**Kick-off: track-mounted panel feeding robot**

Timber-frame house factories still carry sheathing panels to the wall elements by hand. They have asked us for a robot on a floor track, with a gripper and an alignment table. It takes panels from a flat stack, trues them up and lays them on the frame.

- **Panels:** from 200 x 300 to 3,810 x 1,250 mm, up to 95 kg, including rough boards. Allow 1.5 g in handling.
- **Alignment:** each panel is located on two edges, without measuring by hand.
- **Tacking:** panels of 2,500 x 1,250 mm and larger are tacked down before the gripper lets go.
- **Reach:** with a full load over an element table 0.9 m high, the gripper's turning axis gets 2.8 m from the track's centre line.
- **Track:** at least 5 m of travel at 1.5 m/s or more, in a floor lane no longer than 11.5 m. A run into the end at full speed must be caught.
- **Safety:** after a stop or a mains failure, the panel stays held.
- **Duty and place:** two shifts, wood dust, 5 to 35 °C. The concrete may be 5 mm out of level.
- **Supply:** 400 V three-phase, 47 kW connected load, and air at 6 bar. The control cabinet is a separate project.
- **Tool interface:** ISO 9409-1-160-6-M10, since plants will fit tools of their own.
- **Installation and service:** hall cranes lift 3 t. The plants' fitters have ordinary hand tools, and must be able to change a motor without taking a joint apart.
- **Volume and cost:** 30 machines a year, at a works cost of 140,000 euros or less without the cabinet. Our own shop has plain machines: it can't grind gear teeth, and long shafts don't fit its lathes.

Processes and suppliers are open. Please show what drives each main choice, and say plainly where a target isn't met.

---

**1. Put the shoulder at working height**

A panel is 95 kg, so at 1.5 g the grip sees 1.4 kN. The gripper adds about 121 kg. Over a 0.9 m table the wrist centre stands at 900 + 634 + 290 = 1,824 mm. I put the shoulder at 700 + 1,045 = 1,745 mm, so the arm can stretch out almost level. A 500 mm offset, a 1,300 mm link and a 1,525 mm forearm then reach 3.3 m.

**2. Four track beams, and one rail that guides**

Each beam is 160 rack teeth long, 2,011 mm. Four give 5.88 m of travel; three would give 3.87 m, which is too little.

Rollers outside both rails would depend on a 790 mm gauge. The rails' screw clearance alone moves each rail by ±0.75 mm, so the carriage would bind or rattle. Instead, one rail is gripped from both sides and the other is free sideways. Only the guide rail's ground width of 115 mm then matters. Eccentric rollers take up the play.

A1's peak of 18 kNm puts 18 / 1.07 = 16.8 kN on one leg. With the other peaks I estimate 29 kN, shared by two inner rollers of 28 kN dynamic capacity each.

**3. Catch a runaway carriage**

About 3.65 t at 1.89 m/s carries 6.5 kJ. A polyurethane buffer, 200 mm across and 300 long, takes that in 200 mm, with 120 kN at most. A drive that still pushes with its peak of 12 kN adds 12 x 0.2 = 2.4 kJ; the buffer is rated for 12 kJ. Strikers on a 30 mm keel meet the buffers 38 mm beyond the normal travel.

**4. Balance the shoulder**

Stretched and loaded, the arm asks an estimated 18.6 kNm of A2. That is twice the main reducer's 9 kNm. A larger reducer and motor would cost more and break the common size, so a hydropneumatic cylinder helps. With the link level it pulls about 59 kN at 218 mm, which is 12.9 kNm.

**5. Keep the wrist motors behind the elbow**

Three motors weigh 45 kg. At the wrist they would load A2 with 45 x 9.81 x 2.83 = 1.25 kNm; behind the elbow it is about 0.36. They drive three concentric shafts through the forearm. The aluminium arm grows about 0.015 mm/K more than the steel bend tube, or 0.45 mm over 30 K. That tube is therefore located at its front and has 1 mm of float at the rear.

**6. Give every axis a bought drive**

Cost decides for two motor sizes: 7.7 kW for the track and A1 to A3, 4 kW for A4 to A6. A1 and A2 share a reducer size, and so do A5 and A6.

| Axis | Needed, estimated | Rated / peak |
|---|---|---|
| Track | 5.5 kN for 1.5 m/s² | 5.5 / 12 kN |
| A1 | acceleration only | 6.9 / 18 kNm |
| A2 | 7.8 kNm at most after balancing, over all poses, before the gas warms or cools | 7.85 / 22.5 |
| A3 | about 8 kNm | 8.15 / 20 |
| A4 | 2.0 kNm | 2.35 / 6.3 |
| A5 | 1.995 kNm | 2.0 / 5 |
| A6 | 1.4 kNm | 1.65 / 4.4 |

A1's bearings see about 26 kNm of tilt, against 34 kNm rated. A1 turns ±185°, more than one fixed stop allows. A dog on the column therefore drags a loose ring's finger on to buffers at ±187°.

**7. Hold the face, not the edges**

Clamps would need over a metre of stroke and free edges in the stack. Vacuum needs only the top face, and foam seals on rough board. Three bars have 228 cells of 776 mm²; at 0.4 bar they could hold 7.1 kN, five times the need. Each cell breathes through a 1.2 mm hole, so the open ones under a small panel don't break the vacuum. Two staplers on air slides do the tacking.

The bars' walls are 2.5 mm thick above and below, and 5 mm at the sides. With 3 and 6 mm, A5 would need 2.03 kNm in its worst pose, 1.5% more than its continuous rating. The thinner walls save 4 kg about 0.9 m from A5's axis, or 4 x 9.81 x 0.9 = 35 Nm, where 30 are needed. They cost about an eighth of the bars' stiffness.

**8. Let gravity do the aligning**

Driven pushers or a camera would add cost and upkeep. A table that slopes 30° about a diagonal slides a panel into a corner while friction stays under 0.338 / (0.866 + 0.369) = 0.27. UHMW-PE tape gives 0.2 or less. At 20° the limit would be 0.19, and panels could stick.

**9. Lead cables past the turning joints**

An energy chain, 280 x 80, feeds the carriage. A loop inside the base's drum follows A1. One hose carries the harness past A2 and A3, and a spring box on the forearm takes up the wrist hose's slack.

**Making 30 a year**

- **Ductile iron, sand-cast:** base, column, link arm, fork, swing body and legs. They are hollow or curved, and 30 sets carry a pattern but not a metal mould. Base, column and link arm have 4 mm of stock on their seats.
- **Aluminium A356, sand-cast:** forearm and cheek covers, to spare A2 and A3.
- **S235 plate and sections, cut and welded:** track, carriage and table. Flat shapes need no patterns.
- **C45 rails and racks:** hardened where they run; the rails are ground.
- **16MnCr5 gears:** hobbed and case-hardened here. The wrist's flanks go out for grinding, since they run at up to 20 m/s.
- **42CrMo4 shafts through the forearm:** sawn, drilled and ground, with no turned steps, as they don't fit our lathes.
- **5052 and 6063 aluminium:** gripper sheet and extrusions. Floor, nose and bulkheads close the frame to a box.
- **Bought:** motors, reducers, bearings, rollers, counterbalance, chain, blower, valves and staplers.

**Order of assembly and service**

1. Anchor the floor plates, level the beams on M24 jack screws, then fit rails and racks. Rails bridge the beams' joints. Shim the table's feet level and anchor them.
2. Set the carriage on, fit legs, guide arms and drive, and turn the eccentrics until the guide rail is lightly pinched.
3. Set the racks parallel to the guide rail, and the pinion's backlash at its tightest place.
4. Build up base, column, link arm, counterbalance and forearm. Two pins locate the base, so any arm fits any carriage.
5. Build the three shafts with roll reducer, fork and arm extension on a bench, and join them to the forearm. Then fit gear case, wrist motors, bevel units and swing body.
6. Charge the counterbalance, and fit harness, gripper and hoses; fill the gear rooms with oil and zero the axes.

Every motor comes off with four screws and takes its input gear or pinion along. Its axis is blocked both ways first, since the brake goes with the motor. For a wrist motor, the gear case is drained too.

**Check against the brief**

- **95 kg at 1.5 g:** in a straight pull, the grip has a fivefold margin on paper. Its hold in sideways and off-centre pulls, and on leaky rough boards, has to be worked out and tested. A2, A3 and A5 have almost no margin on their continuous ratings. All three are to be tested.
- **Smallest panel:** grip to be tested.
- **Alignment:** missed for small pieces. Panels under about 670 mm wide or 820 mm long don't touch both fence and stop. These two must be extended almost to their corner, with a small gap left for dust to fall out, and the table's top with them; the gripper's clearance there has to be worked out. For larger panels, the friction of rough and dusty boards is to be tested against the limit of 0.27.
- **Tacking:** to be tested.
- **Reach:** met by geometry, 3.3 m; holding the full load there depends on the tests of A2 and A3 and, in the cold, on a stronger motor for A2.
- **Travel, speed, lane:** met, with 5.88 m, 1.89 m/s and 10.3 m over the first floor plate and the chain's trough.
- **End impact:** stroke and force with the drive still pushing have to be worked out, and a run to be tested.
- **Panel held after a stop:** bistable valves and a non-return valve at the blower provide for it; to be tested. After a mains failure, though, the need is missed: the open cells beside a panel of 2,500 x 1,250 mm or less let in air and it drops, so a battery must keep the blower running until the panel is taken down; its size has to be worked out. The model below has neither this battery, nor A2's stronger motor, nor the table's longer fence, stop and top yet; they, the boss tests and all others but that of life hold up its release.
- **Two shifts, dust, temperature:** scrapers, seals and a rack oiler are fitted; life to be tested, after that of rollers, bearings and gears has been worked out for release. Temperature is missed by A2: at 5 or 35 °C the counterbalance's gas pulls 15 / 293 = 5% less or more than at 20 °C, about 0.66 kNm with the link level, and A2 has 0.05 to spare, which covers only about 1 K. Recharging by the season can't hold that, so A2 needs a stronger motor.
- **Floor 5 mm out:** met for the track, if it is levelled from the floor's highest spot; the jack screws still have 25 mm of thread engaged. The table has no such screws, so its feet are shimmed.
- **Supply:** 400 V and 6 bar are met. The connected load is met only by a limit: motors and blower are rated at 4 x 7.7 + 3 x 4 + 4 = 46.8 kW together, and losses and the 24 V supply would take them past 47 kW. One supply module therefore feeds all drives, and the controller keeps what it draws from the mains to 40 kW. With 5.5 kW at most for the blower, at 8 A, and 0.4 kW for the 24 V supply, that makes 45.9 kW, and leaves 1.1 kW for the cabinet itself. What the limit costs in cycle time has to be worked out.
- **Tool flange:** met, with six M10 on a 160 mm circle and a 100 mm pilot.
- **3 t crane:** met. The heaviest lift is the arm at 2.4 t.
- **Motor change:** met by layout, with four screws for each motor and no joint opened.
- **Cost:** not costed. Common drives, sand castings and plate weldments serve it, but the sum against 140,000 euros has to be done before release.

I accept two more trade-offs, and one hazard stays open. The hoses limit A4 and A6 to half a turn each way. The fork has to be milled in slow, light cuts. The pivot bosses of column and link arm are thick enough to hide shrinkage, so the first castings must be examined there, and their feeding changed if they show any. Every later one must be examined too, by ultrasound, since a broken boss leaves A2 alone with twice its reducer's rating.

design.py (build123d, millimetres) builds the pieces and their assembly, and ends with product, the parts list, where each made piece names the folder of its shop programs. Its other words: bodies: what moves as one, the first standing still; joins: how the copies of a body hold; joints: a tree, each at 0 in the pose drawn; loops: pins that close a linkage; couples: gears, screws, belts and cables; followers: pushed along until they touch; cables: drawn only; order: each copy with the way it comes from, and how far; show: about six seconds of the product at work; stands: false if it is held, hung or bolted down; mounted: what a wall, door or bench holds; pushed: stays until it is moved on; yearly: how many are made in a year; spec: the ratings, loads, sizes and flows of such a product; drives: what moves each axis; tools: tool points with their payload; tolerances: datums, sizes and fits that matter, by piece. Part 1 of 8:

FILE: design.py
"""Panel feeding robot: a six-axis heavy arm on a floor track, with a vacuum gripper and its sloping alignment table."""

import functools
import math
from bisect import bisect
from itertools import accumulate
from typing import NamedTuple

from build123d import *


def sin(degrees):
    return math.sin(math.radians(degrees))


def cos(degrees):
    return math.cos(math.radians(degrees))


def tan(degrees):
    return math.tan(math.radians(degrees))


BASE_HEIGHT = 700
SHOULDER_X, SHOULDER_Z = 500, 1045
LINK_LENGTH = 1300
FOREARM_LENGTH, FOREARM_DROP = 1525, 55
FLANGE_REACH = 290
POSE_A1, POSE_A2, POSE_A3, POSE_A4, POSE_A5, POSE_A6 = 183, -58.5, 80.5, 23.5, 87.5, -0.5

# ---- Track
RACK_MODULE, RACK_TEETH = 4, 160
RACK_PITCH = math.pi * RACK_MODULE
BEAM_LENGTH, BEAM_COUNT, TRACK_START = RACK_TEETH * RACK_PITCH, 4, -4300
DECK_WIDTH, DECK_THICK, DECK_TOP = 690, 20, 310
DECK_WINDOW, DECK_WINDOW_PITCH = (440, 270), 345
SIDE_X, SIDE_BOTTOM, SIDE_FLANGE, SIDE_WALL = 325, 110, 85, 15
SIDE_HEIGHT = DECK_TOP - DECK_THICK - SIDE_BOTTOM
END_THICK, END_EAR = 20, 105
RAIL_X, RAIL_WIDTH, RAIL_THICK = 280, 115, 35
RAIL_SCREW_X, RAIL_SCREWS = 305, 20
RACK_SIDE, RACK_SCREW_X, RACK_SCREW_PITCH = 40, 265, 250
PINION_TEETH, PINION_WIDTH, PINION_BORE, PINION_Y = 30, 36, 40, TRACK_START + 398 * RACK_PITCH
PINION_X = RAIL_X - RACK_SIDE + RACK_MODULE * (1 - PINION_TEETH / 2)
JACK_X, JACK_INSET, JACK_GUSSET, JACK_GUSSET_PITCH = 378, 130, (68, 80, 12), 90
FLOOR_PLATE, FLOOR_SHOE, FLOOR_ANCHOR_PITCH, FOOT_HEIGHT = (1300, 460, 15), (230, 440, 15), 170, 35
# A buffer takes the carriage's 6.5 kJ at full speed in 200 of stroke, with 120 kN at most
BUFFER, BUFFER_STUD, BUFFER_Z = (200, 300), 16, 440
BUFFER_POST, BUFFER_FOOT, BUFFER_GUSSET, BUFFER_SCREW_PITCH = (340, 225, 30), (450, 300, 25), 20, (400, 100)
CHAIN_X, CHAIN_WIDTH, CHAIN_HEIGHT, CHAIN_PITCH, CHAIN_CHEEK = -890, 280, 80, 100, 16
CHAIN_FIXED_Y, CHAIN_BEND_Y, CHAIN_END_Y, CHAIN_END_Z, CHAIN_BEND_R = -1900, 2700, -400, 340, 200
TROUGH_WIDTH, TROUGH_HEIGHT, TROUGH_THICK, TROUGH_POST_PITCH = 310, 150, 3, 1000
CABLE_NOTCH, CABLE_NOTCH_Y = (240, 25), -2470
GLIDE_BAR, GLIDE_BAR_Y = (28, 20), (TRACK_START + 5, CHAIN_FIXED_Y - 5)
PLUG_BLOCK, PLUG_BLOCK_X, PLUG_BLOCK_Y = (260, 180, 200), -1195, -2800
TRACK_EARTH_Z, TRACK_EARTH_INSET, TROUGH_ANCHOR_PITCH = 235, 260, 1400

# ---- Carriage; heights from the arm's base face
CARRIAGE_R, CARRIAGE_PLATE, CARRIAGE_DEPTH, CARRIAGE_WELL_R = 525, 50, 205, 330
CARRIAGE_X, CARRIAGE_Y, CARRIAGE_WALL, CARRIAGE_CROSS_Y, CARRIAGE_WEB = 400, 615, 55, 482, 25
LEG_Y, LEG_REACH, LEG_WIDTH, LEG_SHOE, LEG_TONGUE, LEG_FOOT = 535, 120, 130, 176, 52, 55
ROLLER_D, ROLLER_WIDTH, ROLLER_STUD, ROLLER_COLLAR, ROLLER_PLAY, SIDE_ROLLER_Y = 72, 29, 36, 4, 0.03, 64
LOAD_ROLLER, LOAD_ROLLER_RING, LOAD_ROLLER_STUD, ECCENTRIC, ROLLER_SEAT = (90, 35), 6, (30, 63), (35, 29, 1), (62, 45)
LEG_SHIM, SCRAPER, SCRAPER_GAP, SCRAPER_SCREWS = 2, (58, 52, 3), 0.3, (9, 24)
# Only the rail on the chain's side guides, between fixed rollers outside and eccentric ones inside, which are small enough to pass the buffers' feet; the other rail is free sideways
GUIDE_ROLLER, GUIDE_ROLLER_STUD, GUIDE_ECCENTRIC, GUIDE_ROLLER_PITCH = (47, 24), (20, 41), (24, 18, 1), 52
GUIDE_ARM, GUIDE_ARM_TOP, GUIDE_FOOT, GUIDE_RELIEF, GUIDE_ROOT_R, GUIDE_CHAMFER, GUIDE_LEAD_IN = (60, 100), -60, (113, 29), 9, 4, 6, 1
KEEL_THICK, KEEL_DEPTH, KEEL_END, KEEL_WAIST, STRIKER_WIDTH, STRIKER_DEPTH = 30, 335, 920, 250, 220, 360
DECK_RIB_END, DECK_SCREW_Y, MESH_SCREW_Z, MESH_SCREW_LENGTH, OILER_Y, OILER_BRUSH = 870, ((560, 820), (790, 850)), -90, 130, 520, (20, 30)
RAIL_TOP = DECK_TOP + RAIL_THICK - BASE_HEIGHT
LEG_SOLE = RAIL_TOP + ROLLER_COLLAR
REAR_DECK_Y, REAR_DECK_THICK = (420, 1250), 20
GEARBOX_R, GEARBOX_FLANGE_R, GEARBOX_TOP = 85, 140, 60
BLOWER, BLOWER_AT = (400, 380, 620), (70, 1045)
CONNECTOR_BOX, CONNECTOR_BOX_AT = (300, 180, 240), (-145, 690)
DUMP_VALVE, DUMP_VALVE_AT = (110, 80, 150), (-245, 900)
BRACKET_THICK, BRACKET_Z, BRACKET_FLANGE = 8, (-200, -70), 100
GUARD_X, GUARD, GUARD_Y, STRAP, STRAP_PITCH = -640, (550, 500, 15), 200, (50, 10), 180

# ---- Base and drum
FOOT_R, FOOT_RIM, FOOT_TOP, FOOT_WALL = 520, 30, 105, 26
FOOT_POCKET, FOOT_POCKET_AT, FOOT_SCREW = 310, 440, (115, 478)
FOOT_WINDOW, FOOT_WINDOW_Z = (270, 52), 58
BASE_DOWEL, ZERO_MARK = (16, 50), (4, 4)
DRUM_R, DRUM_THICK, DRUM_TOP, DRUM_STEP = 450, 2.5, 556, 25
NECK_R, NECK_WALL, CABLE_WAY_R, CABLE_WAY_D, CABLE_WAY_ANGLE, CABLE_BUSH = 312, 30, 380, 90, 135, (52, 94, 24)

# ---- Column; COLUMN_ROWS are (height, rear, front, far side, near side, fullness, parting)
COLUMN_SEAT_Z, COLUMN_UNDER_Z, COLUMN_FLOOR_Z, RIM_R, RIM_Z = 555, 574, 600, 458, 560
COLUMN_SEAT_Y, COLUMN_SEAT_WALL, COLUMN_WALL = -50, 45, 20
WELL_R, COLUMN_WAY_X, COLUMN_EARTH_R = 185, -355, 188
RECESS_Y, WELL_RIB, WELL_RIB_X = COLUMN_SEAT_Y + 8, (30, 110), 195  # The wall round A2's seat takes the counterbalance's tilt; a rib backs it where the motor's well cuts it
TAIL_PORT_Z, TAIL_PORT_D, GLAND, GLAND_SCREW_PITCH = 665, 70, (55, 8, 50), 90
COLUMN_ROWS = [(590, -425, 430, -425, 430, 2, 0), (680, -350, 590, -385, 428, (2.3, 2), 0), (760, -270, 680, -300, 424, (2.7, 2.4), 0),
               (860, -160, 745, -200, 416, (3.2, 3), 0), (960, -40, 776, -130, 404, (3.6, 3.4), 0), (1045, 65, 785, -110, 392, 4, 0),
               (1150, 185, 765, -105, 372, 4, 0), (1240, 305, 708, -100, 340, (3.8, 4), 0), (1295, 395, 636, -95, 290, (3.4, 4), 0),
               (1322, 455, 568, -85, 220, (3, 4), 0), (1330, 490, 520, -70, 130, 3, 0)]
TAIL_ROWS = [(-456, 490, 885, -105, 125, 3, 0), (-436, 466, 904, -145, 163, 3, 0), (-380, 420, 925, -215, 225, 3, 0), (-220, 400, 935, -285, 305, 3, 0),
             (-60, 400, 965, -305, 330, 3, 0), (100, 400, 1010, -280, 325, 3, 0), (190, 400, 1000, -240, 290, 3, 0)]
WINDOW, WINDOW_AT, WINDOW_TILT = (245, 174), (494, 1038), 22
PIVOT_X, PIVOT_Z, PIVOT_BOSS_R = -385, 880, 62
LIFT_BOSS_AT, LIFT_BOSS_R, LIFT_BOSS_Y = (-345, 850), 50, 235
SWEEP_R, STOP_R, STOP_OUTER_R, STOP_ANGLES, STOP_Y = 385, 335, 400, (171, 219), -172
STOP_SLOT, STOP_SLOT_Y, STOP_SLOT_Z = 58, -72, 920  # Parts the stop block from the shoulder's wall, where the well would leave a feather edge between them
STOP_RING, STOP_FINGER, COLUMN_DOG, STOP_BUFFER = (241, 268, 20), (310, 9, 30), (238, 7), (30, 20)
SUCTION_POST_AT, SUCTION_POST_Y, SUCTION_POST = (-300, 650), -300, 220
BOARD_AT, BOARD_PAD = (-460, 10, 800), (210, 140)
BOARD, BOARD_HOLES, STANDOFF_HEIGHT = (150, 90, 1.6), (140, 80), 8
RESOLVER_SOCKETS, SUPPLY_SOCKET = [(x, y) for y in (38, -38) for x in (-15, 15, 45)], (-55, 36)
BOARD_COVER, BOARD_COVER_HOLES = (196, 126, 45, 3), (180, 110)

# ---- Link arm; rows are (along, front, rear, near side, far side, fullness, parting), sides counted away from the arm's middle plane
LINK_ROWS = [(0, -322, 322, 140, 410, (4, 3), 280), (20, -322, 322, 140, 410, (4, 3), 280), (200, -280, 280, 145, 410, (4, 2.6), 280),
             (420, -222, 222, 160, 405, (4, 2.3), 280), (700, -198, 198, 180, 400, (4, 2.2), 280), (1000, -203, 203, 200, 395, (4, 2.3), 280),
             (1280, -220, 220, 208, 390, (4, 3), 280), (LINK_LENGTH, -220, 220, 208, 390, (4, 3), 280)]
LINK_PARTING, LINK_WALL = -280, 20
LINK_EYE_AT, LINK_EYE_D = (950, -20), 55
LINK_PADS_X, LINK_PAD, LINK_PAD_Y, LINK_RIB = (560, 1040), (100, 50), -412, (24, 300)
HOSE_CLAMP, HOSE_CLAMP_PITCH, SUCTION_HOSE_D = (40, 170, 76), 84, 60
LUG_ANGLES, LUG, LUG_BUFFER = (27, -107), (372, 70), (40, 30)
BALANCER_Y, BALANCER_EYE_R, EYE_WIDTH, PIN_D, PIN_SEAT = -495, 240, 50, 60, 60
BALANCER_BOSS_Y = BALANCER_Y + EYE_WIDTH / 2 + 1
BARREL, ROD_LENGTH, ACCUMULATOR, MANIFOLD_X = (55, 40, 70, 595), 565, (80, 250, 150), 470
BARREL_ROOM, PISTON_LENGTH = (90, 550), 40  # The piston is still free when A2 has crushed a buffer

# ---- Forearm; rows are (along, bottom, top, near side, far side, fullness, parting)
FOREARM_ROWS = [(-270, -215, 295, -105, 105, 6, 0), (-150, -214, 258, -122, 122, 4.2, 0), (0, -206, 208, -128, 128, 3.2, 0),
                (150, -198, 160, -130, 130, 2.6, 0), (300, -190, 108, -128, 128, 2.2, 0), (450, -177, 67, -121, 121, 2, 0), (535, -173, 63, -118, 118, 2, 0)]
FOREARM_REAR, FOREARM_FRONT, FOREARM_WALL, FOREARM_FLANGE, FOREARM_DRAFT = -270, 550, 15, (143, 25), 3
ELBOW_SEAT_Y, ELBOW_WALL, ELBOW_MOTOR_Y, ELBOW_OPENING_R, MOTOR_FLANGE = -144, 35, 144, 118, (150, 16)
ELBOW_DOG, ELBOW_DOG_X, ELBOW_DOG_Y = (44, 46), 184, -154
BULKHEAD_THICK, SPIGOT_R, SPIGOT_HEIGHT = 30, 114, 6
POST_PADS_X, RAIL_POST, RAIL_POST_PITCH, RAIL_POST_Y = (-420, -150), (32, 100), 56, -85
COUPLING_X, COUPLING_PAD_Y, COUPLING_Y, COUPLING_Z = 330, 134, 230, (-65, -105, -145)
EXTENSION_END, EXTENSION_R, EXTENSION_BORE_R, JOINT_RING = 1005, (140, 146), 105, (151, 33)
WRIST_SEAT_X, WRIST_HOUSING_R, WRIST_HOUSING_WALL = 1140, 144, 25
WRIST_MOTOR_Z, WRIST_MOTOR_SEAT = (210, 40, -130), (-348, -374, -374)
GEAR_CASE, GEAR_CASE_WALL, GEAR_CASE_R, GEAR_CASE_STEP_Z = (510, 210), 24, 45, 128
GEAR_ROOM_R, DEEP_ROOM_Z, SHALLOW_ROOM_Z, IDLER_ROOM = 64, (-110, 50), (50, 190), (91, 32)
GEAR_PLANES = (-296, -322, -348)
CASE_PLUG_SPOTS = [(-314, z) for z in (176, 7, -135)]  # Filler, level and drain
CASE_EARTH_AT, HARNESS_X, HARNESS_RISE, HARNESS_SPOTS = (-290, 195), -309, 38, ((30, 24), (-30, -24))
DOWEL, CASE_DOWEL_SPOTS = (8, 24), ((-100, 88), (160, -88))
GEAR_CASE_TOP = WRIST_MOTOR_Z[1] + GEAR_CASE[0] / 2

# ---- Wrist gearing
MODULE, BACKLASH, REAR_GEAR_WIDTH, CHEEK_GEAR_WIDTH = 2.5, 0.12, 22, 18
SMALL_TEETH, WHEEL_TEETH, REAR_IDLER_TEETH, CHEEK_IDLER_TEETH = 30, 46, 68, 54
REAR_IDLER_Z = MODULE * (WHEEL_TEETH + REAR_IDLER_TEETH) / 2 - FOREARM_DROP
CHEEK_IDLER_X = -MODULE * (WHEEL_TEETH + CHEEK_IDLER_TEETH) / 2
BEVEL_X = CHEEK_IDLER_X - MODULE * (SMALL_TEETH + CHEEK_IDLER_TEETH) / 2
ROLL_TUBE, BEND_TUBE, SHAFT_D = (50, 42), (35, 26), 20
BEND_BEVEL, TURN_BEVEL, FRONT_THRUST = (35, 35 * MODULE / 2, 58), (17, 26, 33), (20, 35, 5.75)
BEND_TUBE_END = TURN_BEVEL[2] + FRONT_THRUST[2] + 0.05
PRESS, JOURNAL = 0.035, 0.012  # Hubs are bored under size, and shafts ground over it (k5)
JOURNAL_R = (SHAFT_D + JOURNAL) / 2
NEEDLE_WIDTH, NEEDLE_INSET = 20, 16
SHAFT_SEAL, ROLL_SPACER, OIL_WAY = (50, 72, 8), (50, 56, 4), (8, 66)
B3004, IDLER_HUB, IDLER_SHOULDER, CIRCLIP, CIRCLIP_GROOVE = (20, 42, 16), (27, 25), 3, (1.75, 4.1, 5.9, 2.5, 7.1), (44.5, 1.85)  # Bore circlip DIN 472 42 x 1.75
BEND_CIRCLIP, BEND_CIRCLIP_GROOVE = (2, 5.5, 7.3, 2.5, 10), (65, 2.15)  # Bore circlip DIN 472 62 x 2
BEND_BOSS, BEND_GROOVE_Z, BEND_FLOAT = (16, 17), 10, 1  # The bend tube is located at its bevel and floats at the rear, since the warm aluminium arm grows more than it does
MOTOR_KEY, MOTOR_KEY_DEPTH, RETAINER, RETAINER_BOLTS, RETAINER_GAP, RAM_PLUG = (8, 7, 18), 4, (36, 66, 3), (27.5, 5, 3), 2, (24, 16)
STEADY_R, STEADY_SEAT, STEADY_THICK, STEADY_HUB_R, HK5025 = 108, 7, 12.8, 40, (50, 58, 25)
PINION_HUB, SLEEVE_R, SET_SCREW_Z = (22, 14), 24, 35
KEY_SIDE, KEY_DEPTH, KEY_LENGTH, DRIVE_PIN = 6, 3.5, 14, (6, 6)
B6004, B6007, B6010, B6824 = (20, 42, 12), (35, 62, 14), (50, 80, 16), (120, 150, 16)
SEAT_R, BEND_SEAT_R, ROLL_SEAT_R, SWING_SEAT_R = [size[1] / 2 - 0.006 for size in (B6004, B6007, B6010, B6824)]  # Housing seats M7
CARTRIDGE_R, CARTRIDGE_Y, CARTRIDGE_PRESS = 46, (63, 140), 0.05
SHOULDER_Y = (CARTRIDGE_Y[0] + B6004[2], CARTRIDGE_Y[1] - B6004[2])

# ---- Fork, cheek covers and swing body, about the wrist's centre
FORK_ROWS = [(-345, -152, 152, -152, 152, 2, 0), (-320, -149, 149, -151, 151, 2, 0), (-250, -128, 128, -156, 156, 2.8, 0), (-170, -120, 120, -168, 168, 4.2, 0),
             (-80, -127, 127, -175, 175, 6, 0), (-12, -133, 133, -175, 175, 6, 0), (134, -134, 134, -175, 175, 6, 0)]
BEND_SEAT_Y, CHEEK_INNER, CHEEK_FACE, CHEEK_START, CHEEK_GEAR_Y, FORK_NOSE_X = 110, 112, 132, -312, 152, -170
CHEEK_BORE_R, CHEEK_PLATE, FORK_TIP = 86, (104, 10), 129
COVER_ROWS = [(-310, -60, 60, 0, 44, 3.4, 0), (-250, -74, 74, 0, 49, 3.8, 0), (-150, -102, 102, 0, 51, 4, 0), (-60, -120, 120, 0, 50, 4, 0), (-12, -127, 127, 0, 49, 4, 0), (128, -128, 128, 0, 49, 4, 0)]
CAP_R, CAP_TOP, CAP_ROOM, COVER_ROOM, OIL_PLUG_PITCH = 106, 66, 48, 41, 94
COVER_RIB, COVER_RIB_X, COVER_RIB_Y, COVER_RIB_TOP = (8, 80), (-185, -160), 28, 54
COVER_SPOTS = ((-285, 0), (-150, 88), (-150, -88), (0, 116), (0, -116), (114, 0))
SWING_R, SWING_FAR_Y, NOSE_R, NOSE_BEARING_X = 122, -106, 102, (75, 118)
TOOL_FLANGE, TOOL_BOLTS, TOOL_PILOT = (100, 22), (80, 10, 6), (50, 7)  # ISO 9409-1-160-6-M10

# ---- Hose box on the forearm
HOSE_BOX, HOSE_BOX_AT, HOSE_BOX_TILT, HOSE_BOX_SHEET = (620, 220, 135), (490, 130, 232), 9, 2
HOSE_RAIL_X, HOSE_RAIL, HOSE_D, HOSE_Z = (-700, -380, 340), (62, 3), 56, 70
BOX_COVERS, BOX_LAP, HOSE_SPRING = ((-310, -172), (-170, 263), (265, 310)), 20, (84, 6)
OUTLET_D, OUTLET_SLEEVE, OUTLET_SCREW_PITCH, COLLAR_LENGTH = 72, 25, 104, 30
JUNCTION_BOX, JUNCTION_BOX_AT = (200, 260, 115), (-595, 30)

# ---- Gripper, from the tool flange's face
ADAPTER_HEIGHT, ADAPTER_R = 145, (104, 135)
FRAME_WIDTH, FRAME_BOTTOM, FRAME_SHEET, FRAME_X = 500, -395, 4, (-1250, 190)
FRAME_WINDOW, FRAME_WINDOW_AT = (560, 110), (-295, -268)
FRAME_WEB_END, DOUBLER, NOSE_SLOPE, NOSE_TOP, NOSE_WINDOWS = -640, (320, 12), 16, -176, ((180, 70, 180), (410, 0, 140))
FLOOR_LEDGE, FLOOR_HATCH_X, FLOOR_NOTCH, BULKHEAD_WINDOW, BULKHEAD_WINDOW_AT = 56, (-610, -200), 130, 140, (100, -250)
CROSS_LENGTH, REAR_CROSS, FRONT_CROSS, CROSS_BOTTOM, CROSS_FLOOR = 780, (80, 150, 5), (80, 50, 5), -400, 12
CROSS_X = (FRAME_X[1] - REAR_CROSS[0] / 2, FRAME_X[0] + FRONT_CROSS[0] / 2)
PLUNGER_OUT, PLUNGER_PITCH, HOLDER, SHOE, SHOE_SCREW_X = 80, 64, (140, 110, 20), (110, 120, 15), 87
BAR_PITCH, BAR, BAR_END_X, BAR_TOP = 330, (2560, 130, 50), 300, -570
FOAM_THICK, FOAM_PRESSED, SUCTION_PITCH, SUCTION_ROWS = 20, 14, 65, 52
RESTRICTOR_D = 1.2  # So small that the cells which a panel leaves open don't break the vacuum
GUARD_SHEET, INNER_GUARD_WIDTH, STAPLERS = 3, 260, ((-945, -450, -160), (-2320, -BAR_PITCH, -370))
ROOF_X = ((-1020, -800), (-2385, -2265))
ROOF_Y = ((GUARD_SHEET - FRAME_WIDTH / 2 - INNER_GUARD_WIDTH, -FRAME_WIDTH / 2 - GUARD_SHEET), (-BAR_PITCH - BAR[1] / 2, -BAR_PITCH + BAR[1] / 2))
INNER_WEB_TIP, INNER_WEB_FOOT, WEB_RIM, OUTER_WEB_HEIGHT, OUTER_WEB_WINDOW = -215, -380, 28, 192, (110, 70)
STAPLER_NOSE_Z, HOSE_HOLDER_AT, VALVE_BLOCK, VALVE_BLOCK_X = (-575, -600), (-400, 60), (300, 160, 110), -400
HOSE_RING, RAIL_RING_X, RAIL_RING_Z, FRAME_RING_AT = (50, 42, 30), (-350, 305), -47, (-560, 170)
PANEL, PANEL_AT = (2500, 1250, 15), (-1385, 70)

# ---- Sloping table
TABLE_CORNER, TABLE_HEADING, TABLE_SLOPE, TABLE_SKEW = (-2575, -460, 1225), 40, 30, 42.5
TABLE_LENGTH, TABLE_WIDTH, TABLE_SHEET, TABLE_TUBE = 2550, 890, 3, (60, 80, 4)
TABLE_CROSS_X, TABLE_BEARER_X, TABLE_STOP_X, TABLE_FENCE = (-1340, -590), -330, -2330, (60, 5)
POST, POST_HEIGHT, POST_SPAN, POST_OFFSET, POST_PLATE = (140, 140, 5), 950, 950, -55, (160, 10)
TABLE_FOOT, TABLE_ANCHOR_PITCH = 240, 190
# Boards slide on these strips at a friction of 0.2 or less; the slope brings them into the corner up to 0.27
SLIDE_STRIP, SLIDE_STRIP_Y, STOP_STRIP = (2200, 50, 1), range(80, 800, 170), 150


# ---- Bought drives
class Reducer(NamedTuple):
    """A two-stage cycloidal reducer, from its carrier's face along +z. Bolt circles are (radius, thread, count)."""
    flange_r: float
    body_r: float
    carrier_r: float
    length: float
    flange: tuple
    case_bolts: tuple
    carrier_bolts: tuple
    bore_r: float
    pinion_r: float
    crank_at: float
    cover_r: float
    pilot_r: float
    dowel: float


class Stop(NamedTuple):
    """A block on a reducer's flange, under some of its screws, with a buffer at each end. Angles are about the reducer's axis."""
    reducer: Reducer
    angles: tuple
    half: float
    inner_r: float
    thick: float
    sunk: float
    buffer_z: float


class Motor(NamedTuple):
    """A braked servo motor with resolver; the flange's face is z = 0 and the shaft points to +z."""
    side: float
    length: float
    pilot_r: float
    bolts: tuple
    shaft_r: float
    shaft_length: float
    key: float


MAIN = Reducer(312, 240, 205, 165, (35, 75), (286, 16, 20), (155, 16, 24), 32, 18, 100, 10, 133, 10)
ELBOW = Reducer(205, 160, 135, 170, (25, 55), (184, 12, 16), (98, 16, 18), 26, 14, 68, 10, 70, 8)
ROLL = Reducer(152, 122, 100, 85, (25, 45), (138, 10, 16), (82, 10, 18), 36, 32, 62, 24, 60, 8)
HAND = Reducer(120, 101, 86, 81, (16, 32), (110, 8, 16), (62, 10, 16), 16, 12, 42, 10, 45, 6)
LARGE = Motor(190, 360, 90, (107.5, 12, 4), 16, 58, 10)
SMALL = Motor(140, 230, 55, (82.5, 10, 4), 12, 74, 8)
MOTOR_FLANGE_THICK, PILOT_HEIGHT, FIT, WIDE_FIT, LARGE_FIT = 16, 5, 0.02, 0.05, 0.1
DOWEL_HEIGHT, LEAD_IN = 8, 1.5
DIAMOND_LAND, DIAMOND_PLAY, DIAMOND_ANGLE = 0.15, 0.06, 30  # The lands' share of the diameter; with this play two holes' distance may be 0.2 off
DIAMOND_PRESS = 0.024  # The shank is ground over size (p6)
CAST_STOCK = 4  # On the seats of base, column and link arm
GRIND_STOCK = 0.35  # What a wheel takes, on the fork's milled seats and under the heads of the foot's screws
BORE_RELIEF = 4  # A blind seat ends in a cored groove, where the boring tool runs out
STOPS = {"Turn stop": Stop(MAIN, (-63, 63), 27, 272, 50, 30, 35), "Elbow stop": Stop(ELBOW, (157.5,), 42, 163, 30, 13, 22)}

NECK_TOP = COLUMN_SEAT_Z - MAIN.flange[1]
LINK_FOOT_Y = COLUMN_SEAT_Y - MAIN.flange[1]
LINK_HEAD_Y = ELBOW_SEAT_Y - ELBOW.flange[1]
FORK_REAR = WRIST_SEAT_X + ROLL.flange[1] - FOREARM_LENGTH
SWING_NEAR_Y = BEND_SEAT_Y - HAND.flange[1]
HAND_SEAT_X = FLANGE_REACH - TOOL_FLANGE[1]
NOSE_X = HAND_SEAT_X - HAND.flange[1]

# ---- Where each link stands
BASE = Pos(0, 0, BASE_HEIGHT)
COLUMN = BASE * Rot(0, 0, POSE_A1)
LINK = COLUMN * Pos(SHOULDER_X, 0, SHOULDER_Z) * Rot(0, POSE_A2, 0)
FOREARM = LINK * Pos(LINK_LENGTH, 0, 0) * Rot(0, POSE_A3, 0)
FORK = FOREARM * Pos(FOREARM_LENGTH, 0, -FOREARM_DROP) * Rot(POSE_A4, 0, 0)
SWING = FORK * Rot(0, POSE_A5, 0)
TOOL = SWING * Pos(FLANGE_REACH, 0, 0) * Rot(0, -90, 0) * Rot(0, 0, 180 + POSE_A6)
BEAMS = [Pos(0, TRACK_START + BEAM_LENGTH * (k + 0.5), 0) for k in range(BEAM_COUNT)]
SLOPE = Pos(*TABLE_CORNER) * Rot(0, 0, TABLE_HEADING) * Rot(-TABLE_SLOPE, 0, 0)
TABLE = SLOPE * Rot(0, 0, -TABLE_SKEW)
HOSE_BOX_PLACE = Pos(*HOSE_BOX_AT) * Rot(0, HOSE_BOX_TILT, 0)
BALANCER_EYE = (Pos(SHOULDER_X, 0, SHOULDER_Z) * Rot(0, POSE_A2, 0) * Pos(0, 0, BALANCER_EYE_R)).position - Vector(PIVOT_X, 0, PIVOT_Z)
BALANCER = COLUMN * Pos(PIVOT_X, BALANCER_Y, PIVOT_Z) * Rot(0, -math.degrees(math.atan2(BALANCER_EYE.Z, BALANCER_EYE.X)), 0)
HEADING = Rot(0, 0, TABLE_HEADING)
TABLE_SHIFT = TABLE_WIDTH / tan(TABLE_SKEW)
DIAGONAL_INSET = TABLE_TUBE[0] / 2 / sin(TABLE_SKEW)
DIAGONALS = [TABLE * Pos(x + TABLE_SHIFT / 2, TABLE_WIDTH / 2, -TABLE_SHEET - TABLE_TUBE[1] / 2) * Rot(0, 0, TABLE_SKEW) for x in (-DIAGONAL_INSET, TABLE_BEARER_X, DIAGONAL_INSET - TABLE_LENGTH)]
HIGH_BEARING, LOW_BEARING = [(place * Pos(0, 0, -TABLE_TUBE[1] / 2)).position for place in DIAGONALS[1:]]
HIGH_POSTS, LOW_POSTS = [[Pos(at.X, at.Y, 0) * HEADING * Pos(POST_OFFSET + side * POST_SPAN / 2, 0, 0) for side in (-1, 1)] for at in (HIGH_BEARING, LOW_BEARING)]
POST_TOP = POST_HEIGHT + 2 * POST_PLATE[1]
HALF_TURN = (Rot(0, 0, 0), Rot(0, 0, 180))


# ---- Lofted bodies
def section(x, y0, y1, z0, z1, n, mid, slope, side):
    """The outline across X at x: y0 to y1 wide at height mid, z0 to z1 high. n: 2 an ellipse, 3 full, 6 nearly square; (above, below) if they differ. Both halves lean in from mid by slope, the draft."""
    y, half, edges = (y0 + y1) / 2, (y1 - y0) / 2, []
    for high, power in zip((z1 - mid, z0 - mid), n if isinstance(n, tuple) else (n, n)):
        if abs(high) < 1e-6:
            edges.append(Edge.make_line((x, y1, mid), (x, y0, mid)))
            continue
        lean = min(slope * abs(high), 0.6 * half)
        turns = [k * math.pi / 400 for k in range(401)]
        rise = [abs(math.sin(t)) ** (2 / power) if 0 < k < 400 else 0 for k, t in enumerate(turns)]
        fine = [Vector(x, y + (half - lean * r) * math.copysign(abs(math.cos(t)) ** (2 / power), math.cos(t)), mid + high * r) for t, r in zip(turns, rise)]
        run = [0, *accumulate((b - a).length for a, b in zip(fine, fine[1:]))]
        spots = [(bisect(run, s := run[-1] * k / 12) - 1, s) for k in range(1, 12)]
        points = [fine[0], *(fine[i] + (fine[i + 1] - fine[i]) * ((s - run[i]) / (run[i + 1] - run[i])) for i, s in spots), fine[-1]]
        ways = [Vector(0, -lean, way * high).normalized() * (run[-1] / 12) for way in (1, -1)]
        edges.append(Edge.make_spline(points, ways, parameters=list(range(13)), scale=False))
    return Wire([edges[side < 0], Edge.make_line((x, y0, mid), (x, y1, mid))] if side else edges)


def rounded(s, depth, how):
    """Rows that close the end s over depth: a "dome", a barrel about "y" or "z" (which narrows at its tip, for draft), or "flat" with an edge of that radius."""
    x, y0, y1, z0, z1, n, mid = s
    y, out = (y0 + y1) / 2, []
    for f in (0.12, 0.2, 0.3, 0.4, 0.5, 0.6, 0.7, 0.8, 0.87, 0.93, 0.97, 0.99, 1):
        fy, fz = {"dome": (f, f), "y": (1, f), "z": (f, 1 - (1 - f) ** 4 * 1.3), "flat": (1, 1)}[how]
        edge = abs(depth) * (1 - f) * (how == "flat")
        out.append((x + depth * (1 - math.sqrt(1 - f * f)), y + (y0 - y) * fy + edge, y + (y1 - y) * fy - edge, mid + (z0 - mid) * fz + edge, mid + (z1 - mid) * fz - edge, n, mid))
    return out


def even(rows):
    """Rows at even steps, on curves that pass through the given ones and never overshoot them: a loft through uneven sections bulges."""
    flat = [(*r[:5], *(r[5] if isinstance(r[5], tuple) else (r[5], r[5])), r[6]) for r in rows]
    steps = [math.hypot(b[0] - a[0], max(abs(v - u) for u, v in zip(a[1:5], b[1:5]))) for a, b in zip(flat, flat[1:])]
    rates = [[(v - u) / h for u, v in zip(a, b)] for a, b, h in zip(flat, flat[1:], steps)]
    slopes = [rates[0], *([2 * p * q / (p + q) if p * q > 0 else 0 for p, q in zip(a, b)] for a, b in zip(rates, rates[1:])), rates[-1]]
    out, count = [], min(max(round(sum(steps) / 15), 20), 40)
    for i in range(count):
        s, k = i * sum(steps) / (count - 1), 0
        while k < len(steps) - 1 and s > steps[k]:
            s, k = s - steps[k], k + 1
        t, h = s / steps[k], steps[k]
        r = [(1 + 2 * t) * (1 - t) ** 2 * a + t * (1 - t) ** 2 * h * p + t * t * (3 - 2 * t) * b + t * t * (t - 1) * h * q for a, b, p, q in zip(flat[k], flat[k + 1], slopes[k], slopes[k + 1])]
        out.append((*r[:5], (r[5], r[6]), r[7]))
    return out


def laid(rows, wall, start, end, past):
    rows = [(*r[:5], r[5] if len(r) > 5 else 2.5, r[6] if len(r) > 6 else (r[3] + r[4]) / 2) for r in rows]
    if wall:
        slope = lambda k, i: (rows[min(k + 1, len(rows) - 1)][i] - rows[max(k - 1, 0)][i]) / (rows[min(k + 1, len(rows) - 1)][0] - rows[max(k - 1, 0)][0])
        rows = [(r[0], *(r[i] + wall * math.hypot(1, slope(k, i)) * (1 if i % 2 else -1) for i in range(1, 5)), *r[5:]) for k, r in enumerate(rows)]
    for way, how in ((1, start), (-1, end)):
        first, rest = (rows[0], rows[1:]) if way > 0 else (rows[-1], rows[-2::-1])
        first = (first[0] + way * (wall if how else -past * bool(wall)), *first[1:])
        rows = ((rounded(first, way * max(how[0] - wall, 1), how[1]) if how else [first]) + rest)[::way]
    return even(rows)


def body(rows, wall=0.0, start=None, end=None, side=0, past=1.0, draft=1.5, at=Plane.XY):
    """A smooth solid along X through rows (x, y0, y1, z0, z1, n, mid); n and mid may be left off; mid = z0 (a flat bottom) is for solid bodies with square or dome ends only.
    start, end: (depth, "dome", "y", "z" or "flat") closes that end inside the first or last x, round or with an edge radius, and the next row lies further in than depth; None cuts it square and leaves it open.
    With wall: the room inside, which runs past an open end. side: 1 or -1 gives only what lies above or below mid; a room then reaches 1 past it, so that a half shell is the one less the other. at: where X, Y and Z lie."""
    rows = [(*r[:6], r[6] - side * bool(wall)) for r in laid(rows, wall, start, end, past)]
    near = [(rows[max(k - 1, 0)], rows[min(k + 1, len(rows) - 1)]) for k in range(len(rows))]
    steep = [min(math.hypot(1, max(abs(b[1] - a[1]), abs(b[2] - a[2])) / (b[0] - a[0])), 4) for a, b in near]
    return Solid.make_loft([at * section(*r, math.tan(math.radians(draft)) * s, side) for r, s in zip(rows, steep)])


# ---- Features that many pieces share
PITCH = {3: 0.5, 4: 0.7, 5: 0.8, 6: 1, 8: 1.25, 10: 1.5, 12: 1.75, 16: 2, 20: 2.5, 24: 3, 30: 1.5}
CORE = {3: 2.5, 4: 3.3, 5: 4.2, 6: 5, 8: 6.8, 10: 8.5, 12: 10.2, 16: 14, 20: 17.5, 24: 21}
CLEARANCE = {3: 3.4, 4: 4.5, 5: 5.5, 6: 6.6, 8: 9, 10: 11, 12: 13.5, 16: 17.5, 20: 22, 24: 25}
COUNTERBORE = {6: 11, 8: 15, 10: 18, 12: 20, 16: 26}
WAYS = {"+X": (1, 0, 0), "-X": (-1, 0, 0), "+Y": (0, 1, 0), "-Y": (0, -1, 0), "+Z": (0, 0, 1), "-Z": (0, 0, -1)}
DRAFT = 2
LOW, HIGH = (Align.CENTER, Align.CENTER, Align.MIN), (Align.CENTER, Align.CENTER, Align.MAX)


def facing(way, x=0, y=0, z=0):
    """The plane through a point that looks that way. Its x runs along X, or along Z if it looks along X."""
    return Plane((x, y, z), x_dir=(0, 0, 1) if "X" in way else (1, 0, 0), z_dir=WAYS[way])


def on(way, x=0, y=0, z=0):
    return facing(way, x, y, z).location


def circle(radius, count, start=0):
    return [(radius * cos(start + 360 * k / count), radius * sin(start + 360 * k / count)) for k in range(count)]


def bolt_circle(bolts):
    """Holes that straddle the axes."""
    return circle(bolts[0], bolts[2], 180 / bolts[2])


def grid(x_pitch, y_pitch, x_count=2, y_count=2, x=0, y=0):
    return [(x + x_pitch * (i - (x_count - 1) / 2), y + y_pitch * (j - (y_count - 1) / 2)) for i in range(x_count) for j in range(y_count)]


class Holes(NamedTuple):
    """Like holes in one face, whose normal points out of the metal. sunk: how deep a screw's head sits."""
    face: Plane
    spots: list
    d: float
    depth: float
    kind: str = "drilled"
    through: bool = True
    sunk: float = 0
    sunk_d: float = 0

    @property
    def drill_d(self):
        return CORE[self.d] if self.kind == "tapped" else self.d

    @property
    def drill_depth(self):
        """The length of the drill's full diameter."""
        return self.depth + (0 if self.through else math.ceil(2 * PITCH[self.d]) if self.kind == "tapped" else 0)

    def seats(self, lift=0):
        return [self.face.location * Pos(x, y, lift - self.sunk) for x, y in self.spots]

    def backs(self):
        """Seats for screws that come from the other side."""
        return [seat * Rot(180, 0, 0) for seat in self.seats(-self.depth)]


def clear(face, spots, thread, depth, sunk=0):
    return Holes(face, spots, CLEARANCE[thread], depth, sunk=sunk, sunk_d=COUNTERBORE[thread] if sunk else 0)


def tapped(face, spots, thread, depth, through=False):
    return Holes(face, spots, thread, depth, "tapped", through)


def reamed(face, spots, d, depth, through=False):
    return Holes(face, spots, d, depth, "reamed", through)


def revolved(profile, plane=Plane.XY):
    """The corners (radius, height) turned about the plane's normal."""
    corners = [plane.from_local_coords((r, 0, z)) for r, z in profile]
    return Solid.revolve(Face(Wire.make_polygon(corners)), 360, Axis(plane.origin, plane.z_dir))


def rod(radius, start, end, plane=Plane.XY):
    return Solid.make_cylinder(radius, end - start, plane.offset(start))


def boss(radius, start, end, plane=Plane.XY):
    """A cast boss: radius at its free end, and drafted from there back to start."""
    return Solid.make_cone(radius + (end - start) * tan(DRAFT), radius, end - start, plane.offset(start))


def outline(corners, radius=0, plane=Plane.XY):
    """A polygon as a face; a corner may carry its own radius as a third number."""
    face = Face(Wire.make_polygon([corner[:2] for corner in corners]))
    for corner in corners:
        if r := corner[2] if len(corner) > 2 else radius:
            face = face.fillet_2d(r, [min(face.vertices(), key=lambda v: math.dist((v.X, v.Y), corner[:2]))])
    return face.moved(plane.location)


def rectangle(width, height, x=0, y=0):
    return [(x + i * width / 2, y + j * height / 2) for i, j in ((-1, -1), (1, -1), (1, 1), (-1, 1))]


def prism(corners, start, end, plane=Plane.XY, radius=0):
    return Solid.extrude(outline(corners, radius, plane.offset(start)), plane.z_dir * (end - start))


def pad(size, start, end, plane=Plane.XY, radius=10):
    """A cast pad with round corners: size at its free end, and drafted from there back to start."""
    grow = abs(end - start) * tan(DRAFT)
    return Solid.make_loft([outline(rectangle(size[0] + 2 * g, size[1] + 2 * g), radius + g, plane.offset(z)).outer_wire() for g, z in ((grow, start), (0, end))], ruled=True)


def ring_segment(inner, outer, half, start, end):
    """Part of a ring about Z, reaching half degrees to either side of +X."""
    return Solid.revolve(outline(rectangle(outer - inner, end - start, (inner + outer) / 2, (start + end) / 2), plane=Plane.XZ), 2 * half, Axis.Z).rotate(Axis.Z, -half)


def folded(path, thick, radius, start, end, plane=Plane.XY):
    """Bent sheet: path is its outer side, turning left at each bend, and the metal lies to the left of it."""
    points = [Vector(p) for p in path]
    lefts = [Vector(0, 0, 1).cross(b - a).normalized() for a, b in zip(points, points[1:])]
    inner = [p + (m + n) * (thick / (1 + m.dot(n))) for p, m, n in zip(points, lefts[:1] + lefts, lefts + lefts[-1:])]
    bent = lambda side, r: [(p.X, p.Y, r if 0 < k < len(side) - 1 else 0) for k, p in enumerate(side)]
    return prism(bent(points, radius + thick) + bent(inner, radius)[::-1], start, end, plane)


def drill(piece):
    """Cuts the piece's holes, as HOLES lists them, into the part that is being built. Blind ones end in the drill's point."""
    tools = []
    for holes in HOLES[piece]:
        r, core, deep = holes.d / 2, holes.drill_d / 2, holes.drill_depth
        mouth = [(holes.sunk_d / 2, 0), (holes.sunk_d / 2, -holes.sunk), (r, -holes.sunk)] if holes.sunk else [(r, 0)]
        floor = [(0, -deep)] if holes.through else [(core, -holes.depth), (core, -deep)] * (core < r) + [(0, -deep - core / tan(59))]
        tool = revolved([(0, 0), *mouth, (r, -holes.depth), *floor])
        tools += [tool.moved(holes.face.location * Pos(x, y)) for x, y in holes.spots]
    add(tools, mode=Mode.SUBTRACT)


def keyway(bore, width, start, end):
    """DIN 6885 keyway of a hub, on +x."""
    return prism(rectangle(bore / 2 + keyway_depth(width), width, (bore / 2 + keyway_depth(width)) / 2), start, end)


def keyway_depth(width):
    return 2.8 if width == 6 else 3.3


def gear_face(module, teeth):
    """20 degree involute teeth, the first on +x."""
    pitch_r = module * teeth / 2
    base_r, tip_r, root_r = pitch_r * cos(20), pitch_r + module, pitch_r - 1.25 * module
    involute = lambda r: math.tan(a := math.acos(min(base_r / r, 1))) - a
    half = lambda r: (math.pi * module / 2 - BACKLASH) / (2 * pitch_r) + involute(pitch_r) - involute(r)
    at = lambda r, a: (r * math.cos(a), r * math.sin(a))
    start_r, edges = max(base_r, root_r), []
    radii = (start_r, (start_r + tip_r) / 2, tip_r)
    for k in range(teeth):
        mid, step = 2 * math.pi * k / teeth, 2 * math.pi / teeth
        rise, fall = [at(r, mid - half(r)) for r in radii], [at(r, mid + half(r)) for r in radii[::-1]]
        foot = half(root_r) + 0.07 * module / root_r * (base_r > root_r)
        roots = at(root_r, mid + foot), at(root_r, mid + step - foot)
        edges += [Edge.make_three_point_arc(*rise), Edge.make_three_point_arc(rise[-1], at(tip_r, mid), fall[0]), Edge.make_three_point_arc(*fall), Edge.make_line(*roots)]
        if base_r > root_r:
            edges += [Edge.make_line(fall[-1], roots[0]), Edge.make_line(roots[1], at(start_r, mid + step - half(start_r)))]
    return Face(Wire(edges))


def sawn(section, length, mitres=(0, 0)):
    """A length of rectangular tube (width along Y, height along Z, wall) about the X axis; a mitre leans its end about Z."""
    width, height, wall = section
    tube = prism(rectangle(width, height), -length, length, Plane.YZ, 2 * wall).cut(prism(rectangle(width - 2 * wall, height - 2 * wall), -length, length, Plane.YZ, wall))
    ends = [(end * length / 2 + side * width * tan(mitre), side * width) for end, mitre, sides in ((-1, mitres[0], (1, -1)), (1, mitres[1], (-1, 1))) for side in sides]
    return tube & prism(ends, -height, height)


# ---- Holes, by piece
RAIL_SPOTS, END_RAIL_SPOTS = [grid(0, BEAM_LENGTH / RAIL_SCREWS, 1, count, RAIL_SCREW_X) for count in (RAIL_SCREWS, RAIL_SCREWS // 2)]
RACK_SPOTS = grid(0, RACK_SCREW_PITCH, 1, int(BEAM_LENGTH / RACK_SCREW_PITCH), RACK_SCREW_X)
JACK_SPOTS = grid(0, BEAM_LENGTH - 2 * JACK_INSET, 1, 2, JACK_X)
JOINT_SCREW_X, JOINT_SCREW_Z = 270, 175
ANCHOR_SPOTS, SHOE_PLACES = grid(FLOOR_ANCHOR_PITCH, 2 * JACK_INSET), [Pos(side * JACK_X, 0, FLOOR_PLATE[2]) for side in (-1, 1)]
BUFFER_SPOTS = grid(*BUFFER_SCREW_PITCH, 2, 3, y=BUFFER_FOOT[1] / 2 + 10)
BUFFER_FOOT_TOP, LEG_X = DECK_TOP + BUFFER_FOOT[2], CARRIAGE_X + LEG_SHIM
LOAD_ROLLER_Z = (RAIL_TOP + LOAD_ROLLER[0] / 2 + ROLLER_PLAY, RAIL_TOP - RAIL_THICK - LOAD_ROLLER[0] / 2 - ROLLER_PLAY)
DECK_RIB_X = CARRIAGE_X - CARRIAGE_WALL - KEEL_THICK / 2
KEEL_SPOTS, DECK_RIB_SPOTS = [[(x, y) for y in ys] for x, ys in zip((0, DECK_RIB_X), DECK_SCREW_Y)]
BASE_DOWEL_SPOTS, OILER_AT = grid(2 * FOOT_SCREW[1], 0, 2, 1), (RAIL_X - RACK_SIDE - OILER_BRUSH[0] / 2, OILER_Y)
SCRAPER_SPOTS, DUMP_VALVE_SPOTS = grid(0, SCRAPER_SCREWS[1], 1, 2), grid(DUMP_VALVE[0] + 24, 0, 2, 1)
FOOT_SPOTS = grid(2 * FOOT_SCREW[0], 2 * FOOT_SCREW[1]) + grid(2 * FOOT_SCREW[1], 2 * FOOT_SCREW[0])
LEG_DOWEL_Z, LEG_DOWEL, LEG_BACK = -140, (20, 55), 30
LEG_SPOTS = grid(60, 64, x=LEG_DOWEL_Z)
GUIDE_ROLLER_X = CARRIAGE_X - CARRIAGE_WALL - RAIL_X + GUIDE_ROLLER[0] / 2 + ROLLER_PLAY
REAR_DECK_SPOTS = grid(2 * CARRIAGE_X - CARRIAGE_WALL, 110, y=515)
REAR_DECK_TOP = REAR_DECK_THICK - CARRIAGE_PLATE
GEARBOX_BOLTS = (GEARBOX_FLANGE_R - 15, 12, 6)
BLOWER_SPOTS, CONNECTOR_SPOTS = grid(BLOWER[0] - 40, BLOWER[1] - 30), grid(CONNECTOR_BOX[0] + 24, 120)
BRACKET_SPOTS, CHAIN_SPOTS = grid(70, 0, 2, 1, -135, CHAIN_END_Y + 60), grid(CHAIN_WIDTH - CHAIN_CHEEK, 0, 2, 1, CHAIN_X, CHAIN_END_Y + 60)
CHAIN_TOP = CHAIN_END_Z + CHAIN_HEIGHT / 2 - BASE_HEIGHT
STRAP_SPOTS, STRAP_Y, STRAP_Z = grid(26, 0, 2, 1, CARRIAGE_WALL / 2 - CARRIAGE_X), (GUARD_Y - STRAP_PITCH / 2, GUARD_Y + STRAP_PITCH / 2), (90, 370)
STRAP_X = GUARD_X - GUARD[2] - STRAP[1]
DRUM_ANGLES, DRUM_SCREW_Z = (8, 62, 118, 172), FOOT_TOP + DRUM_STEP / 2
GEAR_CASE_SPOTS = (grid(120, 176, x=-100), grid(0, 176, 1, 2, 230))
EXTENSION_BOLTS, HOUSING_BOLTS, MOTOR_FLANGE_BOLTS, CHEEK_BOLTS, ADAPTER_BOLTS = (131, 10, 12), (128, 10, 12), (135, 10, 8), (95, 8, 16), (108, 10, 8)
COVER_SEAT = 12
RAIL_POST_SPOTS = [spot for x in POST_PADS_X for spot in grid(RAIL_POST_PITCH, 0, 2, 1, x, RAIL_POST_Y)]
BOX_END_SPOTS, BOX_COVER_Z = grid(0, 150, 1, 2, HOSE_BOX[0] / 2 - 26), -BOX_LAP / 2 - 2
BOX_COVER_X = ((-240,), (-70, 220), (287,))
JUNCTION_SPOTS = grid(150, 110, x=JUNCTION_BOX_AT[0])
COUPLING_SPOTS, PLUG_SPOTS = grid(0, 60, 1, 2, COUPLING_X + 40, -55), grid(0, 50, 1, 2, 65, COUPLING_Y - 10)
FRAME_TOP = -ADAPTER_HEIGHT
FRAME_INSIDE, FRAME_CEILING, ADAPTER_DOWEL_SPOTS = FRAME_WIDTH - 2 * FRAME_SHEET, FRAME_TOP - FRAME_SHEET, circle(ADAPTER_BOLTS[0], 2)
WINDOW_SPOTS = grid(FRAME_WINDOW[0] + 26, FRAME_WINDOW[1] + 20, 2, 2, *FRAME_WINDOW_AT)

HOLDER_SPOTS, PLUNGER_SPOTS, SHOE_SPOTS = grid(0, 70, 1, 2), grid(0, PLUNGER_PITCH, 1, 2, PLUNGER_OUT), grid(70, 0, 2, 1, SHOE_SCREW_X)
HOLDERS = [Pos(x, row * BAR_PITCH, CROSS_BOTTOM) * turn for x, turn in zip(CROSS_X, HALF_TURN) for row in (-1, 0, 1)]
SHOE_TOP = BAR_TOP + SHOE[2]
SUCTION_SPOTS = grid(SUCTION_PITCH, SUCTION_ROWS, int(BAR[0] / 2 // SUCTION_PITCH), 2)
FOAM_X = (BAR_END_X - BAR[0] / 4, BAR_END_X - 3 * BAR[0] / 4)
BAR_WALL, BAR_SPINE, BAR_INLET_X, BAR_GUARD_SPOTS = 2.5, 12, -600, grid(130, 0, 2, 1, -2150, BAR_TOP - BAR[2] / 2)
STAPLER_SPOTS, HOSE_HOLDER_SPOTS, VALVE_SPOTS = grid(60, 0, 2, 1), grid(0, 120, 1, 2, *HOSE_HOLDER_AT), grid(260, 0, 2, 1, VALVE_BLOCK_X, -100)
TUBE_ENDS = {"Roll tube": (GEAR_PLANES[0], WRIST_SEAT_X + 75), "Bend tube": (GEAR_PLANES[1], FOREARM_LENGTH + BEVEL_X - BEND_TUBE_END),
             "Turn shaft": (GEAR_PLANES[2], FOREARM_LENGTH + BEVEL_X - TURN_BEVEL[0])}
PIN_INSET = 9
REAR_COLLAR, CHEEK_COLLAR = [reach - B3004[2] - IDLER_SHOULDER for reach in (FOREARM_REAR - GEAR_PLANES[0], CHEEK_GEAR_Y + CHEEK_GEAR_WIDTH - CHEEK_FACE)]
MOTOR_KEY_Z = sorted({plane - seat + REAR_GEAR_WIDTH / 2 for plane, seat in zip(GEAR_PLANES, WRIST_MOTOR_SEAT)})
BASE_WAY = (CABLE_WAY_R * cos(CABLE_WAY_ANGLE), CABLE_WAY_R * sin(CABLE_WAY_ANGLE))
HOSE_CLAMP_X = [x - HOSE_CLAMP[0] / 2 for x in LINK_PADS_X]
FOAM_FACE = BAR_TOP - BAR[2] - FOAM_PRESSED
ANCHOR_Y, ANCHOR_Z = CHAIN_FIXED_Y + 30 - BEAMS[1].position.Y, 26


def flipped(spots):
    """The same spots in a face whose y runs the other way."""
    return [(x, -y) for x, y in spots]


def moved(spots, x=0, y=0):
    return [(a + x, b + y) for a, b in spots]


def round_drum(angle, radius, z=DRUM_SCREW_Z):
    return Plane((radius * cos(angle), radius * sin(angle), z), z_dir=(cos(angle), sin(angle), 0))


def lug_face(angle):
    """The drafted flank of a stop lug that leads as the link arm swings toward that stop."""
    side, back = math.copysign(1, angle), 24
    flank = Plane((LUG[0] - 27, LINK_FOOT_Y - back, side * (LUG[1] / 2 + back * tan(DRAFT))), x_dir=(1, 0, 0), z_dir=(0, sin(DRAFT), side * cos(DRAFT)))
    return Plane(Rot(0, -angle, 0) * flank.location)


def shoe_end(side):
    """The drafted end of a leg's shoe, at its scraper's screws."""
    x = SCRAPER_SCREWS[0]
    return Plane((x, side * (LEG_SHOE / 2 + (LEG_FOOT - x) * tan(DRAFT)), RAIL_TOP + SCRAPER_GAP + SCRAPER[1] / 2), x_dir=(cos(DRAFT), -side * sin(DRAFT), 0), z_dir=(sin(DRAFT), side * cos(DRAFT), 0))


def zero_mark(face):
    """A drilled dot. Lined up with its mate, it tells the controller which turn of the motor's resolver is the axis's zero"""
    return Holes(face, [(0, 0)], *ZERO_MARK, through=False)


def case_dowel(face, reducer):
    """For the pin in a reducer's flange, which fixes where its zero notch lies"""
    return reamed(face, [(reducer.case_bolts[0], 0)], reducer.dowel, DOWEL_HEIGHT + 2)


def stop_spots(stop, angle):
    """The case screws that hold a stop block at that angle."""
    return [(x, y) for x, y in bolt_circle(stop.reducer.case_bolts) if x * cos(angle) + y * sin(angle) > stop.reducer.case_bolts[0] * cos(stop.half)]


def stop_holes(stop):
    angle, middle = stop.angles[0], (stop.inner_r + stop.reducer.flange_r) / 2
    spots = [(x * cos(angle) + y * sin(angle), y * cos(angle) - x * sin(angle)) for x, y in stop_spots(stop, angle)]
    ends = [Plane(Rot(0, 0, side * stop.half) * on(way, middle, 0, stop.buffer_z)) for way, side in (("-Y", -1), ("+Y", 1))]
    return [clear(facing("+Z", z=stop.thick), spots, stop.reducer.case_bolts[1], stop.thick, stop.sunk), *[tapped(end, [(0, 0)], 8, 11) for end in ends]]


def pin_holes(piece, outer, depth):
    start, end = TUBE_ENDS[piece]
    return [reamed(facing("+X", (outer + JOURNAL) / 2), [(PIN_INSET, 0), (end - start - PIN_INSET, 0)], DRIVE_PIN[0], depth + JOURNAL, True)]


def earthed(face, spots=((0, 0),)):
    """Threads for earth lugs"""
    return tapped(face, list(spots), 8, 14)


def sides(spots, thread, depth, half_width, kind=clear, **more):
    """Holes at (x, z) in both walls of a channel that lies along X."""
    return [kind(facing("-Y", 0, -half_width), spots, thread, depth, **more), kind(facing("+Y", 0, half_width), flipped(spots), thread, depth, **more)]


TOP_OF_DECK, CASE_FAR_SIDE = facing("+Z", z=DECK_TOP), facing("-Y", 0, -GEAR_CASE[1] / 2)
SHOULDER_FACE, HOSE_RAIL_FACE = facing("-Y", SHOULDER_X, COLUMN_SEAT_Y, SHOULDER_Z), Plane(HOSE_BOX_PLACE)
BOARD_FACE, SUCTION_POST_FACE = Plane(BOARD_AT, x_dir=(0, 1, 0), z_dir=(-1, 0, 0)), facing("-Y", SUCTION_POST_AT[0], SUCTION_POST_Y, SUCTION_POST_AT[1])
CASE_NEAR_SIDE = facing("+Y", 0, GEAR_CASE[1] / 2)
